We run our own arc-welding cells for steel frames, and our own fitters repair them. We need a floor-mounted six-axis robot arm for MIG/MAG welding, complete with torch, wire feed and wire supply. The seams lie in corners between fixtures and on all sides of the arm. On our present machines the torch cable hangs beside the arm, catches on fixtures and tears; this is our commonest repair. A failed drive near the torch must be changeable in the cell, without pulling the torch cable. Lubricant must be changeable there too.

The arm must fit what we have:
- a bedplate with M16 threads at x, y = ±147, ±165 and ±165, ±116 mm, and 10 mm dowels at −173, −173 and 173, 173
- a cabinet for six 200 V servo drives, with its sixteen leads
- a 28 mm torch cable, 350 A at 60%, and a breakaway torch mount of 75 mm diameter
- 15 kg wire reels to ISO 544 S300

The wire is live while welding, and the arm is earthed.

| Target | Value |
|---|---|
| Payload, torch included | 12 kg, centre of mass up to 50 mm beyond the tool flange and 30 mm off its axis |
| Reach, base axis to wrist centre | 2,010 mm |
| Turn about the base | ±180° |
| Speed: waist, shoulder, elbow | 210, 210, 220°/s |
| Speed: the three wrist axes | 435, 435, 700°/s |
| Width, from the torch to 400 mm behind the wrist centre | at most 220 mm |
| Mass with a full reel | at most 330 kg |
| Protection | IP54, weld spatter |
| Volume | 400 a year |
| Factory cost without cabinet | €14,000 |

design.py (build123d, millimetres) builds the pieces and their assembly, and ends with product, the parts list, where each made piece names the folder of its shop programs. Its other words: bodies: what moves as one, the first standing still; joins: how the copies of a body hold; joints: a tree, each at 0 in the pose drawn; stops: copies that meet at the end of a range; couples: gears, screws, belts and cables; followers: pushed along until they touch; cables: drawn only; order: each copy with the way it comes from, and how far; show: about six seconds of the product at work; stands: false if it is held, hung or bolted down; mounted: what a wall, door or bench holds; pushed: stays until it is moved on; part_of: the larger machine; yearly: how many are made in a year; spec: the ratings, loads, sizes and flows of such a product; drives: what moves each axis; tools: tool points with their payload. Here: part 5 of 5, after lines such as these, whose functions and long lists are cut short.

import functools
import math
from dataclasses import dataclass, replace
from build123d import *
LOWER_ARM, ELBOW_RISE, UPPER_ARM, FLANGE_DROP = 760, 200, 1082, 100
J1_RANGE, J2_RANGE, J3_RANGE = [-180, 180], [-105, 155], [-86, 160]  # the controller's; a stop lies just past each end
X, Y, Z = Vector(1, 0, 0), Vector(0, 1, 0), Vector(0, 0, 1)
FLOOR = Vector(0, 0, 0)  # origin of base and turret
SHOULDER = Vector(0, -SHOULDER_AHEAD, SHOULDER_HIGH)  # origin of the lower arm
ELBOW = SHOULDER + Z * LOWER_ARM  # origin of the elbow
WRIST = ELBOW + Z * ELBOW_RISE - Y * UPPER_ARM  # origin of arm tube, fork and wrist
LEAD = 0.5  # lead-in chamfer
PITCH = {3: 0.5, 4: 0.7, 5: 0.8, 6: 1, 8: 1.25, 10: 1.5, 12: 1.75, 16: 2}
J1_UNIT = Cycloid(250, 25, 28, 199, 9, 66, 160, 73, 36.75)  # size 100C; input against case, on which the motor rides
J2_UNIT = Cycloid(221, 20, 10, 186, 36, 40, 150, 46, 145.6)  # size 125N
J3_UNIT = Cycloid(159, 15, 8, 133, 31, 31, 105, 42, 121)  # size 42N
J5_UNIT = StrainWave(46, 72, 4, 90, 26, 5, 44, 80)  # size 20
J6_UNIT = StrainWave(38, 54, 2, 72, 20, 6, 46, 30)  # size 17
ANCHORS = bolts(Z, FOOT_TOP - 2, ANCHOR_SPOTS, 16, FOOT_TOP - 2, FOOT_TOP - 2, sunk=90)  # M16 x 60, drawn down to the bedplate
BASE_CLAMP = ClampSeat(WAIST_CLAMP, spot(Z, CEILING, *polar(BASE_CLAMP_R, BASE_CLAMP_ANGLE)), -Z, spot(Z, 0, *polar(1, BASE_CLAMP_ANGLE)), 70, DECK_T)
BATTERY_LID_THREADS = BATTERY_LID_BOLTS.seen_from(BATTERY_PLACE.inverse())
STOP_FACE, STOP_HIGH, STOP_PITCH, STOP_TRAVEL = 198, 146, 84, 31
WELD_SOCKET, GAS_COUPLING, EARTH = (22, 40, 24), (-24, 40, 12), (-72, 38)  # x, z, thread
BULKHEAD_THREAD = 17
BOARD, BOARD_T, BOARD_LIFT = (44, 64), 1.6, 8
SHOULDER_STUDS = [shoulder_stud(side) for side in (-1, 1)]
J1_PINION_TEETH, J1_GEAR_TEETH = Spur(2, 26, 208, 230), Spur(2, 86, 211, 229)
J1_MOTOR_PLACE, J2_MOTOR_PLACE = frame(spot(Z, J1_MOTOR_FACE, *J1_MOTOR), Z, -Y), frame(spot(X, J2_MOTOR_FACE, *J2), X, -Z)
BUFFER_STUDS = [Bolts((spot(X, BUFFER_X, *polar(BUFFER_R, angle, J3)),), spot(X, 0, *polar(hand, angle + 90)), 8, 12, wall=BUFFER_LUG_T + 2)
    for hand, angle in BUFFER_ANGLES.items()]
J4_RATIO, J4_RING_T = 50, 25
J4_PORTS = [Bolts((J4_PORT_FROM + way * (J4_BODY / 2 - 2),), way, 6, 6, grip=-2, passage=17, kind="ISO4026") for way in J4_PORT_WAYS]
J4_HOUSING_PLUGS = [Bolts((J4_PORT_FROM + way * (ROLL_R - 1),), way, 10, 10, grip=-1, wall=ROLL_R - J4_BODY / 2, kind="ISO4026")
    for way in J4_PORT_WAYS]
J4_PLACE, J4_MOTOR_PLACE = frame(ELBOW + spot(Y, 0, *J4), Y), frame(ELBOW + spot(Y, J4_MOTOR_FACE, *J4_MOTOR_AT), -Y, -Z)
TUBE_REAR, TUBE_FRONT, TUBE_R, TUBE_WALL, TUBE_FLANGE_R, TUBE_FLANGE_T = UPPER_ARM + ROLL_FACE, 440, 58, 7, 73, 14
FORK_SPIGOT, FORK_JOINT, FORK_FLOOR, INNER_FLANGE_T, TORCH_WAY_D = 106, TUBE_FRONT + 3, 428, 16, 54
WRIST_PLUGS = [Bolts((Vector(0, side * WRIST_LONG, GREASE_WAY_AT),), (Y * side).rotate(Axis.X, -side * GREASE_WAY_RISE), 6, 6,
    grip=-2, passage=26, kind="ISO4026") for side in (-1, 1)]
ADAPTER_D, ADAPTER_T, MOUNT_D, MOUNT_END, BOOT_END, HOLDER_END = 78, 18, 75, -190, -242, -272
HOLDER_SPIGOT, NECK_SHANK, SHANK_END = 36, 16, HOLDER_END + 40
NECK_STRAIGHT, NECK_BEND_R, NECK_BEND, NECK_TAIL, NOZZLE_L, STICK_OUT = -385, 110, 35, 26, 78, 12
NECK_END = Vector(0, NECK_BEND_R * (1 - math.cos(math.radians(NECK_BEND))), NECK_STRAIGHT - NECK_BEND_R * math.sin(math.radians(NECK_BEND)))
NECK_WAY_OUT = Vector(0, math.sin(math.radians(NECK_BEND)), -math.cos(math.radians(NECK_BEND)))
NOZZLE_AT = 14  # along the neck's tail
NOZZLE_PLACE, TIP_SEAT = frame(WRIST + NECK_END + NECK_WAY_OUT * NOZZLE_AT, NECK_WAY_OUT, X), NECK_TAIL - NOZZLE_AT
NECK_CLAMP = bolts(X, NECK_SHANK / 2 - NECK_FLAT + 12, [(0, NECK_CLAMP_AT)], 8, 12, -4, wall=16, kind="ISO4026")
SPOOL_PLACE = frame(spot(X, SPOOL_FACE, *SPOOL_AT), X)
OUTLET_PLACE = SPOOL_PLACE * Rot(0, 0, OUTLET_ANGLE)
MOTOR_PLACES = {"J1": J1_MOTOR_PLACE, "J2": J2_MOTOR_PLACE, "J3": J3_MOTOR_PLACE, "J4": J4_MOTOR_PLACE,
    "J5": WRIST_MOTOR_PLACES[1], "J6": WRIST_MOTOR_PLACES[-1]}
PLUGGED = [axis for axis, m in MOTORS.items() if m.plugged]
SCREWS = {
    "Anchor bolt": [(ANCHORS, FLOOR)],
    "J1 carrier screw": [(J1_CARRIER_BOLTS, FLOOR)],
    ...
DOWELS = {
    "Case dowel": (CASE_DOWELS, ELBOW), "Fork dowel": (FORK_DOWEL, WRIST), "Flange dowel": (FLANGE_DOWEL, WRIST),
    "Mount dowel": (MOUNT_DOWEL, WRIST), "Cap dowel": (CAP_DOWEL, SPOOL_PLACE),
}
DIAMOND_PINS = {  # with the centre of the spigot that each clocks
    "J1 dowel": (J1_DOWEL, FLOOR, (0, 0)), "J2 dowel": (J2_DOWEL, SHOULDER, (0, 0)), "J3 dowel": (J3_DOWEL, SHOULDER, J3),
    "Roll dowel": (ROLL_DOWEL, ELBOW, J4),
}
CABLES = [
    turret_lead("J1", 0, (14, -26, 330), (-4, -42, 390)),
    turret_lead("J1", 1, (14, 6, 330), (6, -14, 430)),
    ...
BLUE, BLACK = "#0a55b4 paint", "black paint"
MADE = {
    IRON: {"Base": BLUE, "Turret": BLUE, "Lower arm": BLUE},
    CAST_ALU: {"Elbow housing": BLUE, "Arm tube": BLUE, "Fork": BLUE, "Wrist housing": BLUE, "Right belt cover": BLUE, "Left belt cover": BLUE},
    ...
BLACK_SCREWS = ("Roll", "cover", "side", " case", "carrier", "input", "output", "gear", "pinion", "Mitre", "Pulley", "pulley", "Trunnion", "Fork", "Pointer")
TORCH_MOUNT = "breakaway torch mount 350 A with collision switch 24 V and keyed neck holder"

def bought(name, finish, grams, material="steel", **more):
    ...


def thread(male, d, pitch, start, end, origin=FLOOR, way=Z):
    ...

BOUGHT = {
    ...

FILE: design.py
    "Weld socket": bought("insulated welding panel socket 50-70, 400 A", "black plastic", 120, "brass",
        threads=[thread(True, WELD_SOCKET[2], 1.5, 0, -BULKHEAD_THREAD)]),
    "Weld socket nut": bought("lock nut M24 x 1.5", "brass", 14, "brass", threads=[thread(False, WELD_SOCKET[2], 1.5, 0, 6)]),
    "Gas coupling": bought("bulkhead push-in coupling for 6 mm hose", "brass", 25, "brass",
        threads=[thread(True, GAS_COUPLING[2], 1, 0, -BULKHEAD_THREAD)]),
    "Gas coupling nut": bought("lock nut M12 x 1", "brass", 5, "brass", threads=[thread(False, GAS_COUPLING[2], 1, 0, 5)]),
    "Standoff": {"bought": f"STANDOFF M3x{BOARD_LIFT}"},
    "Wire feeder": bought("four-roll robot wire feeder 24 V 80 W with gas valve, insulated from its case", BLACK, 3800, "aluminium"),
    "Torch mount": bought(TORCH_MOUNT, "#35353a paint", 700, "aluminium"),
    "Neck holder": bought(TORCH_MOUNT, "#26262a plastic", 350, "brass", threads=NECK_CLAMP.threads()),
    "Boot": bought("ribbed boot for the torch mount", "black rubber", 50, "rubber EPDM"),
    "Swan neck": bought("MIG swan neck 350 A, 35 degrees, with collar", "#26262a plastic", 380, "copper", threads=[
        thread(False, 6, PITCH[6], NECK_TAIL, NECK_TAIL - 10, NECK_END, NECK_WAY_OUT),
        thread(True, NECK_SHANK, 1, NOZZLE_AT, NECK_TAIL, NECK_END, NECK_WAY_OUT),
    ]),
    "Neck nut": bought("MIG swan neck 350 A, 35 degrees, with collar", "brass", 30, "brass"),
    "Contact tip": bought("contact tip 1.2 with holder and gas diffuser", "copper", 40, "copper",
        threads=[thread(True, 6, PITCH[6], TIP_SEAT, TIP_SEAT - 8)]),
    "Gas nozzle": bought("screw-on gas nozzle 20 x 78", "nickel", 70, "copper", threads=[thread(False, NECK_SHANK, 1, 0, TIP_SEAT)]),
    "Brake felt": bought("self-adhesive felt friction washer 52 x 80 x 3", "grey felt", 2, "felt"),
    "Catch tape": bought("double-sided acrylic foam tape 1 thick, 14 x 52", "black rubber", 1, "foam"),
    "Wire reel": bought("welding wire 1.2 on a reel ISO 544 S300", "copper", 15800, prop=True),
    **{name: {"bought": f"ISO2338 {pattern.d}x{3 * pattern.d}"} for name, (pattern, _) in DOWELS.items()},
    **{name: bought(f"hardened diamond locating pin {pattern.d} x {2 * pattern.depth - LEAD:g}, shank p6, head e7", "steel", round(0.016 * pattern.d**3, 1))
        for name, (pattern, *_) in DIAMOND_PINS.items()},
    **{name: {"bought": patterns[0][0].name, "finish": "blackened steel" if any(word in name for word in BLACK_SCREWS) else "zinc steel"}
        for name, patterns in SCREWS.items()},
    "Anchor bolt": bought("socket-head screw M16 x 60, drawn down to the cell's bedplate", "blackened steel",
        85, threads=[thread(True, 16, PITCH[16], 0, -ANCHORS.depth)], hosted=True),
}
COUNTS = {
    "Standoff": 4, "Grommet": 2, "Motor O-ring": 3, "Core plug": 2, "Harness clamp half": 4,
    "Hose saddle": 3, "Side cover": 2, "Motor plate": 2, "Pulley": 4,
    "J6 bearing inner": 2, "J6 bearing outer": 2, "Drum catch": 2, "Catch tape": 2, "Case dowel": 2, "Earth lug": 2, "Hose guide nut": 2,
    "Waist clamp half": 2, "Stop screw": 2, "Buffer": 2, "Shoulder buffer": 2, "Power plug": 3, "Encoder plug": 3, "Mount nut": 3,
    "Lead plug": 2, "Encoder lead plug": 2,
    **{name: sum(len(pattern.points) for pattern, _ in patterns) for name, patterns in SCREWS.items()},
}


def copies(names):
    """All copies of the pieces in a list like "Fork, Pulley-2"."""
    single = lambda name: name[-1].isdigit() and "-" in name[-3:]
    return [copy for name in names.split(", ") for copy in ([name] if single(name) else [f"{name}-{k + 1}" for k in range(COUNTS.get(name, 1))])]


def shell_of(axis):
    return f"{axis} motor stator, {axis} motor brake, {axis} motor encoder"


def motor(axis):
    return put(f"{shell_of(axis)}, {axis} motor rotor")


def put(names, way=None, travel=60, **more):
    return {"put": [names] if names[0] == "@" else copies(names), **({"from": list(way), "travel": travel} if way else {}), **more}


def drive_in(name, way=None):
    """The step in which a joint's screws go in along their axis."""
    pattern, origin = SCREWS[name][0]
    return put(name, way or pattern.up, pattern.depth + pattern.sunk + 6)


def swing_in(name, aside):
    """The steps for screws that come from the side, aside(head), and then go in along their axis."""
    pattern, _ = SCREWS[name][0]
    return [put(f"{name}-{k + 1}", path=[list(pattern.up * (pattern.depth + 2)), list(aside(head))]) for k, head in enumerate(pattern.points)]


def plug_in(axis):
    k = PLUGGED.index(axis) + 1
    return put(f"Power plug-{k}, Encoder plug-{k}", Plane(MOTOR_PLACES[axis]).x_dir, 12)


def group(name, *steps):
    return {"group": name, "steps": list(steps)}


def hinge(name, on, moves, at, axis, limits=None, **more):
    return {"name": name, "type": "hinge", "on": on, "moves": moves, "at": list(at),
        "axis": list(axis), **({"range": limits} if limits else {}), **more}


def couple(follows, drive, ratio, between, **more):
    return {"follows": follows, "drive": drive, **({"ratio": ratio} if ratio else {}), "between": copies(between), **more}


def drive(axis, rated, peak, speed, **more):
    return {"joint": axis, "by": copies(f"{axis} motor stator, {axis} motor rotor"),
        "rated": rated, "peak": peak, "speed": speed, "brake": True, **more}


def joined(how, *pairs):
    return [[a, b, how] for pair in pairs for a in copies(pair[0]) for b in copies(pair[1])]


BODIES = {
    "base": "Base, J1 reducer carrier",
    "turret": f"Turret, J1 reducer case, J1 O-ring, J1 case screw, Waist seal, {shell_of('J1')}, J1 motor screw, "
              f"{shell_of('J2')}, J2 motor screw, Motor O-ring-1, Motor O-ring-2, "
              "J2 reducer case, J2 O-ring, J2 case screw, Waist pointer, Pointer screw, Box lid, Box lid screw, Grommet, "
              "Hose guide, Hose guide screw, Hose guide nut, J1 grease plug, J2 vent plug, "
              "Waist entry, Waist entry screw, Shoulder buffer, Harness seal, Power plug-1, Power plug-2, Encoder plug-1, Encoder plug-2, "
              "Spool bracket, Spool bracket screw, Drum back, Drum lid, Drum catch, Catch tape, Spindle, Spindle screw, Brake felt, "
              "Reel cap, Cap dowel, Reel screw, Outlet angle, Outlet screw, Conduit coupling, Conduit coupling nut",
    "lower arm": "Lower arm, J2 reducer carrier, J2 carrier screw, J2 dowel, J3 reducer carrier, J3 carrier screw, J3 dowel, Grease plug, "
                 "J2 face O-ring, J3 face O-ring, Core plug, Buffer, "
                 "Harness clamp half, Harness clamp screw, Hose rail, Hose saddle, Saddle screw",
    "elbow": f"Elbow housing, J3 reducer case, J3 O-ring, J3 case screw, {shell_of('J3')}, Motor O-ring-3, J3 motor screw, "
             f"J4 reducer case, J4 case screw, {shell_of('J4')}, J4 motor screw, J4 motor plate, J4 plate screw, J4 belt, "
             "Gear case cover, Case cover screw, Case dowel, J4 bearing outer, Roll sleeve, Sleeve screw, Elbow lid, Elbow lid screw, Cable entry, "
             "Cable entry screw, J3 vent plug, Lower elbow seal, Upper elbow seal, Power plug-3, Encoder plug-3, "
             "J4 grease plug, J4 housing plug, "
             "Feeder bracket, Feeder bracket screw, Wire feeder, Feeder screw",
    "upper arm": "Arm tube, J4 reducer output, Roll screw, Roll dowel, Side cover, Right side screw, Left side screw, Fork, Fork screw, Fork dowel, "
                 f"Right belt cover, Right cover screw, Left belt cover, Left cover screw, Motor plate, J5 plate screw, J6 plate screw, "
                 f"{shell_of('J5')}, J5 motor screw, {shell_of('J6')}, J6 motor screw, "
                 "Lead plug, Encoder lead plug, Lead grommet, J5 grease plug, J6 grease plug, "
                 "J5 belt, J6 belt, J5 reducer case, J5 case screw, Trunnion, Trunnion screw, J5 bearing inner, J6 reducer case, J6 case screw",
    "wrist": "Wrist housing, J5 reducer output, J5 output screw, J5 bearing outer, Sealing cap, J6 bearing outer, Outer spacer, Wrist plate, "
             "Wrist plate screw, Flange seal, Wrist grease plug, Wrist sleeve, X-ring, Bearing shim",
    "flange": "Flange shaft, J6 bearing inner, Inner spacer, Flange nut, Flange dowel, Torch adapter, Adapter screw, Torch mount, Mount screw, "
              "Mount nut, Mount dowel, Neck holder, Neck screw, Boot, Swan neck, Neck nut, Contact tip, Gas nozzle",
    "J1 input": "J1 reducer input, J1 gear, J1 gear screw",
    "J1 rotor": "J1 motor rotor, J1 pinion, J1 pinion washer, J1 pinion screw",
    "J2 rotor": "J2 motor rotor, J2 reducer input, J2 input screw",
    "J3 rotor": "J3 motor rotor, J3 reducer input, J3 input screw",
    "J4 input": "J4 wave generator, J4 drive tube, J4 set screw, J4 belt flange, J4 bearing inner",
    "J4 rotor": "J4 motor rotor, J4 pulley, J4 pulley washer, J4 pulley screw",
    "J5 input": "J5 wave generator, Pulley-1, Pulley screw-1",
    "J5 rotor": "J5 motor rotor, Pulley-2, Pulley screw-2",
    "J6 mitre": "Mitre pinion, Mitre shim, J6 reducer output, Mitre screw",
    "J6 input": "J6 wave generator, Pulley-3, Pulley screw-3",
    "J6 rotor": "J6 motor rotor, Pulley-4, Pulley screw-4",
    "reel": "Wire reel, Reel hub",
    "waist stop": "Waist stop",
}
# The cables are laid in as their clamps, frames and grommets are closed, and each chamber is filled before its plugs go in.
ORDER = [
    group("J1 unit", put("J1 reducer case, J1 reducer carrier, J1 reducer input"), put("J1 O-ring", Z), put("J1 face O-ring", -Z),
        put("J1 gear", Z), drive_in("J1 gear screw")),
    group("turret", put("Turret"), put("Waist pointer", -Z), drive_in("Pointer screw"),
        *(put(f"Shoulder buffer-{k + 1}", stud.up, 20) for k, stud in enumerate(SHOULDER_STUDS)),
        put("Waist seal", -Z), put("@J1 unit", -Z, 90), drive_in("J1 case screw")),
    group("waist tube", put("Waist tube"), put("Waist tube O-ring", Z, 160)),
    group("connectors", put("Connector plate"), put("Power socket, Signal socket, Weld socket, Gas coupling", Y),
        drive_in("Power socket screw"), drive_in("Signal socket screw"),
        put("Weld socket nut, Gas coupling nut", -Y), drive_in("Earth screw"), put("Earth lug-1", -Y), put("Earth nut", -Y)),
    group("waist", put("Base"), drive_in("Deck plug"), drive_in("J1 drain plug"), put("J1 dowel", Z), put("@turret", Z, 90), drive_in("J1 carrier screw"),
        put("@waist tube", -Z, 280), drive_in("Waist tube screw"), put("Earth lug-2", -Z), drive_in("Base earth screw"),
        put("@connectors", Y), drive_in("Connector plate screw"),
        *(put(f"Waist clamp {layer}", path=[list(-Z * 20), list(BASE_CLAMP.along * -20), list(-Z * 110)]) for layer in ("half-1", "half-2", "plate")),
        put("Waist clamp screw", -Z, 130), put("Waist entry", path=[list(Z * 90), list(Y * 300)]), drive_in("Waist entry screw"), put("Floor cover", -Z), drive_in("Floor cover screw")),
    put("@waist"),
    *swing_in("Anchor bolt", lambda head: X * math.copysign(120, head.X)),
    put("Waist stop", Y), put("Stop screw", Y),
    group("battery lid", put("Battery lid"), put("Standoff", BATTERY_LID_THREADS.up), put("Battery board", -BATTERY_LID_THREADS.up),
        drive_in("Board screw", -BATTERY_LID_THREADS.up)),
    put("@battery lid", BATTERY_LID_THREADS.up, 80), drive_in("Battery lid screw", BATTERY_LID_THREADS.up),
    group("J1 motor", motor("J1"), put("Motor O-ring-1", -Z, 90), put("J1 pinion", -Z), put("J1 pinion washer", -Z), drive_in("J1 pinion screw")),
    put("@J1 motor", Z, 150), drive_in("J1 motor screw"), plug_in("J1"), drive_in("J1 grease plug"),
    group("J2 unit", put("J2 reducer case, J2 reducer carrier, J2 reducer input"), put("J2 O-ring", X, 100), put("J2 face O-ring", -X)),
    put("@J2 unit", -X, 130), drive_in("J2 case screw"),
    group("J2 motor", motor("J2"), put("Motor O-ring-2", -X, 90)),
    put("@J2 motor", X, 90), drive_in("J2 motor screw"), drive_in("J2 input screw"), plug_in("J2"),
    group("box lid", put("Box lid"), put("Hose guide", -X), drive_in("Hose guide screw"), put("Hose guide nut", X)),
    put("Harness seal", -X), put("@box lid", -X), drive_in("Box lid screw"), put("Grommet-1", -X), put("Grommet-2", Z),
    group("lower arm", put("Lower arm"), put("Core plug, J2 dowel, J3 dowel", X),
        *(put(f"Buffer-{k + 1}", stud.up) for k, stud in enumerate(BUFFER_STUDS))),
    put("@lower arm", -X), drive_in("J2 carrier screw"),
    group("J3 unit", put("J3 reducer case, J3 reducer carrier, J3 reducer input"), put("J3 O-ring", X, 100), put("J3 face O-ring", -X)),
    group("J3 motor", motor("J3"), put("Motor O-ring-3", -X, 90)),
    group("J4 unit", put("J4 reducer case, J4 reducer output, J4 wave generator"),
        *(put(f"J4 grease plug-{k + 1}", port.up, 12) for k, port in enumerate(J4_PORTS)), put("J4 drive tube", Y),
        put("J4 set screw-1", X), put("J4 set screw-2", -Z)),
    group("J4 motor", motor("J4"), put("J4 motor plate", Y), put("J4 motor screw", -Y, 150),
        put("J4 pulley", Y), put("J4 pulley washer", Y), drive_in("J4 pulley screw")),
    group("elbow", put("Elbow housing"), put("@J3 unit", -X, 130), drive_in("J3 case screw"),
        put("@J3 motor", X, 90), drive_in("J3 motor screw"), drive_in("J3 input screw"), plug_in("J3"),
        put("@J4 unit", -Y, 240), drive_in("J4 case screw"),
        *(put(f"J4 housing plug-{k + 1}", plug.up, 16) for k, plug in enumerate(J4_HOUSING_PLUGS)), put("@J4 motor", -Y), put("J4 belt", Y), drive_in("J4 plate screw"),
        put("J4 belt flange", Y), put("J4 bearing inner, J4 bearing outer", Y),
        put("Case dowel", Y), put("Gear case cover", Y), drive_in("Case cover screw"), put("Roll sleeve", Y, 240), drive_in("Sleeve screw"),
        put("Lower elbow seal, Upper elbow seal", -X), put("Elbow lid", -X), drive_in("Elbow lid screw"),
        put("Cable entry", X), drive_in("Cable entry screw")),
    put("@elbow", X), drive_in("J3 carrier screw"), drive_in("Grease plug"), drive_in("J2 vent plug"), drive_in("J3 vent plug"),
    put("Roll dowel", -Y), put("Arm tube", -Y), put("Roll screw", -Y, TUBE_REAR - TUBE_FRONT), put("Fork dowel", -Y),
    put("Fork", -Y), put("Fork screw", -Y, FORK_FLOOR),
    group("flange shaft", put("Flange shaft"), put("Flange dowel", -Z), put("J6 bearing inner-1, J6 bearing outer-1", -Z),
        put("Inner spacer, Outer spacer", -Z), put("J6 bearing inner-2, J6 bearing outer-2", -Z), put("Flange nut", -Z)),
    group("wrist plate", put("Wrist plate"), put("Flange seal", -Z)),
    group("wrist sleeve", put("Wrist sleeve"), put("X-ring", -Z)),
    group("wrist", put("Wrist housing"), put("@wrist sleeve", -Z, 90), put("@flange shaft", -Z, 90), put("Bearing shim", -Z), put("@wrist plate", -Z),
        drive_in("Wrist plate screw"), *(put(f"Wrist grease plug-{k + 1}", plug.up, 12) for k, plug in enumerate(WRIST_PLUGS))),
    put("@wrist", -Y, 130), put("J5 reducer case, J5 reducer output, J5 wave generator", X), drive_in("J5 case screw"), drive_in("J5 grease plug"),
    put("J5 output screw", -X, 140), put("Sealing cap", -X),
    group("J6 cartridge", put("Trunnion"), put("J5 bearing inner, J5 bearing outer", X),
        put("J6 reducer case, J6 reducer output, J6 wave generator", -X), drive_in("J6 case screw", -X), drive_in("J6 grease plug", -X),
          put("Mitre shim", X), put("Mitre pinion", X), drive_in("Mitre screw", X)),
    put("@J6 cartridge", -X), drive_in("Trunnion screw"),
    group("J5 motor", motor("J5"), put("Motor plate-1", X), put("J5 motor screw", -X, 140)),
    group("J6 motor", motor("J6"), put("Motor plate-2", -X), put("J6 motor screw", X, 140)),
    put("@J5 motor", X, 140), drive_in("J5 plate screw"), put("@J6 motor", -X, 140), drive_in("J6 plate screw"), put("Lead grommet", -Z, 130),
    put("Pulley-1", X), put("Pulley-3", -X), put("Pulley screw-1, Pulley screw-3", Y, 20), put("J5 belt", X), put("J6 belt", -X),
    put("Pulley-2", X), put("Pulley-4", -X), put("Pulley screw-2, Pulley screw-4", -Y, 20),
    put("Right belt cover", X), drive_in("Right cover screw"), put("Left belt cover", -X), drive_in("Left cover screw"),
    group("right side", put("Side cover-1"), put("Lead plug-2, Encoder lead plug-2", -X)), put("@right side", X), drive_in("Right side screw"),
    group("left side", put("Side cover-2"), put("Lead plug-1, Encoder lead plug-1", X)), put("@left side", -X), drive_in("Left side screw"),
    put("Harness clamp half-1, Harness clamp half-2", -X), put("Harness clamp half-3, Harness clamp half-4", -X),
    put("Hose rail", -X), drive_in("Harness clamp screw"),
    put("Hose saddle", -X), drive_in("Saddle screw"),
    put("Feeder bracket", Y), drive_in("Feeder bracket screw"), put("Wire feeder", Z, 150), drive_in("Feeder screw"),
    group("torch adapter", put("Torch adapter"), put("Mount nut", Z), put("Mount dowel", -Z)),
    put("@torch adapter", -Z), drive_in("Adapter screw"), put("Torch mount, Neck holder", -Z),
    drive_in("Mount screw"), put("Boot", -Z, 100),
    group("neck", put("Swan neck"), put("Neck nut", Z, 80), put("Contact tip", NECK_WAY_OUT), put("Gas nozzle", NECK_WAY_OUT, 90)),
    put("@neck", -Z), drive_in("Neck screw"),
    group("drum", put("Spool bracket"), put("Outlet angle", X), drive_in("Outlet screw", X),
        put("Conduit coupling", Plane(OUTLET_PLACE).x_dir, 30), put("Conduit coupling nut", -Plane(OUTLET_PLACE).x_dir, 30),
        put("Drum back", X, 90), put("Spindle", X), drive_in("Spindle screw", -X), put("Cap dowel", X)),
    group("reel cap", put("Reel cap"), put("Brake felt", -X)),
    group("drum lid", put("Drum lid"), put("Catch tape-1", -Y), put("Catch tape-2", Y), put("Drum catch-1", -Y), put("Drum catch-2", Y)),
    put("@drum", X), drive_in("Spool bracket screw"), put("Reel hub", X, 130), put("Wire reel", X, 130),
    put("@reel cap", X), drive_in("Reel screw", X), put("@drum lid", X, 100),
]

product = {
    "name": "Six-axis arc welding robot",
    "yearly": 400,
    "pieces": {**{name: {"folder": name.lower().replace(" ", "_"), "material": material, "finish": finish}
        for material, names in MADE.items() for name, finish in names.items()}, **BOUGHT},
    "bodies": {name: copies(names) for name, names in BODIES.items()},
    "joins": joined(
        "press", ("Standoff", "Battery lid"), ("J1 dowel", "Base"), ("J2 dowel, J3 dowel, Core plug", "Lower arm"),
        ("Case dowel", "Elbow housing"), ("Roll dowel, Fork dowel", "Arm tube"),
        ("Flange dowel", "Flange shaft"), ("Waist seal", "Turret"), ("Flange seal", "Wrist plate"),
        ("Sealing cap, Wrist sleeve", "Wrist housing"), ("Cap dowel", "Spindle"), ("Mount dowel", "Torch adapter"), ("Lead grommet", "Fork"),
        ("J4 bearing inner", "J4 drive tube"), ("J5 bearing inner", "Trunnion"),
        ("J6 bearing inner", "Flange shaft"), ("Boot", "Neck holder"),
    ) + joined(
        "glue", ("J5 bearing outer, J6 bearing outer", "Wrist housing"), ("Mount nut", "Torch adapter"), ("Brake felt", "Reel cap"),
        ("Harness seal", "Turret"), ("Lower elbow seal, Upper elbow seal", "Elbow housing"),
        ("Lead plug-1, Encoder lead plug-1", "Side cover-2"), ("Lead plug-2, Encoder lead plug-2", "Side cover-1"),
        ("Catch tape", "Drum lid"), ("Catch tape-1", "Drum catch-1"), ("Catch tape-2", "Drum catch-2"),
    ) + joined("snap", ("Drum catch", "Drum back")),
    "joints": [
        hinge("J1", "base", "turret", FLOOR, Z, J1_RANGE),
        hinge("J2", "turret", "lower arm", SHOULDER, X, J2_RANGE),
        hinge("J3", "lower arm", "elbow", ELBOW, -X, J3_RANGE),
        hinge("J4", "elbow", "upper arm", WRIST, Y, [-150, 150]),
        hinge("J5", "upper arm", "wrist", WRIST, -X, [-45, 180]),  # -135 to +90 from the stretched wrist
        hinge("J6", "wrist", "flange", WRIST, Z, [-210, 210]),
        hinge("J1 input", "turret", "J1 input", FLOOR, Z),
        hinge("J1 rotor", "turret", "J1 rotor", J1_MOTOR_PLACE.position, Z),
        hinge("J2 rotor", "turret", "J2 rotor", SHOULDER, X),
        hinge("J3 rotor", "elbow", "J3 rotor", ELBOW, X),
        hinge("J4 input", "elbow", "J4 input", J4_PLACE.position, Y),
        hinge("J4 rotor", "elbow", "J4 rotor", J4_MOTOR_PLACE.position, Y),
        hinge("J5 input", "upper arm", "J5 input", WRIST, -X),
        hinge("J5 rotor", "upper arm", "J5 rotor", MOTOR_PLACES["J5"].position, -X),
        hinge("J6 mitre", "wrist", "J6 mitre", WRIST, X),
        hinge("J6 input", "upper arm", "J6 input", WRIST, X),
        hinge("J6 rotor", "upper arm", "J6 rotor", MOTOR_PLACES["J6"].position, X),
        hinge("reel", "turret", "reel", SPOOL_PLACE.position, X, holds_by=copies("Brake felt, Wire reel")),
        {"name": "waist stop", "type": "slide", "on": "base", "moves": "waist stop", "at": [0, STOP_FACE, STOP_HIGH], "axis": list(X),
            "range": [-STOP_TRAVEL, STOP_TRAVEL]},
    ],
    "stops": [{"joint": "waist stop", "at": side * STOP_TRAVEL, "between": copies("Waist stop, Stop screw-1")} for side in (-1, 1)],
    "followers": [{"joint": "waist stop", "between": copies("Waist stop, Waist pointer"), "pushed": True}],
    "couples": [
        couple("J1 input", "J1", -J1_UNIT.ratio, "J1 reducer input, J1 reducer carrier", unit=True),
        couple("J1 rotor", "J1 input", -J1_GEAR_TEETH.teeth / J1_PINION_TEETH.teeth, "J1 pinion, J1 gear"),
        couple("J2 rotor", "J2", J2_UNIT.ratio, "J2 reducer input, J2 reducer carrier", unit=True),
        couple("J3 rotor", "J3", J3_UNIT.ratio, "J3 reducer input, J3 reducer carrier", unit=True),
        couple("J4 input", "J4", -J4_RATIO, "J4 wave generator, J4 reducer output", unit=True),
        couple("J4 rotor", "J4 input", None, "J4 pulley, J4 drive tube", belt="J4 belt-1"),
        couple("J5 input", "J5", -J5_UNIT.ratio, "J5 wave generator, J5 reducer output", unit=True),
        couple("J5 rotor", "J5 input", None, "Pulley-2, Pulley-1", belt="J5 belt-1"),
        couple("J6 mitre", "J6", -1, "Mitre pinion, Flange shaft"),
        # The J6 reducer's case is on the fork, so its input also turns with J5, and the controller makes up for it
        couple("J6 input", "J6 mitre", -J6_UNIT.ratio, "J6 wave generator, J6 reducer output", unit=True),
        couple("J6 rotor", "J6 input", None, "Pulley-4, Pulley-3", belt="J6 belt-1"),
    ],
    # the controller's ramps keep the tilt on the main bearings of J1 and J4 under their 2,450 and 580 Nm.
    "drives": [
        drive("J1", 940, 2400, 210), drive("J2", 1210, 3060, 210), drive("J3", 410, 1020, 220),
        drive("J4", 70, 150, 435), drive("J5", 26, 74, 435), drive("J6", 8.8, 16, 700, **{"with": "J5"}),
    ],
    "tools": [{"on": "Flange shaft-1", "at": list(WRIST - Z * FLANGE_DROP), "payload_kg": 12}],
    "cables": CABLES,
    "order": ORDER,
    "show": [
        {"move": {"J1": -35, "J2": 32, "J3": -22, "J4": 25, "J5": 62, "J6": -110}, "seconds": 1.5},
        {"move": {"J1": 35, "J2": 32, "J3": -22, "J4": -25, "J5": 62, "J6": 110, "reel": 120}, "seconds": 3, "steady": True},
        {"move": {"J1": 0, "J2": 0, "J3": 0, "J4": 0, "J5": 0, "J6": 0}, "seconds": 1.5},
    ],
    "stands": False,
    "mounted": copies("Base"),
    "part_of": "welding cell",
    "spec": {
        "grams": 285000,
        "loads": [{"on": "Flange shaft-1", "newtons": 120, "way": list(-Z)}],
        "volts": 200,
        "ip": 54,
        "flows": [{"of": "shielding gas", "bar": 0.1, "in": list(WRIST + Z * (MOUNT_END + 12)),
            "out": list((NOZZLE_PLACE * Pos(5.5, 0, NOZZLE_L - 4)).position), "bore": 1.4}],
    },
}
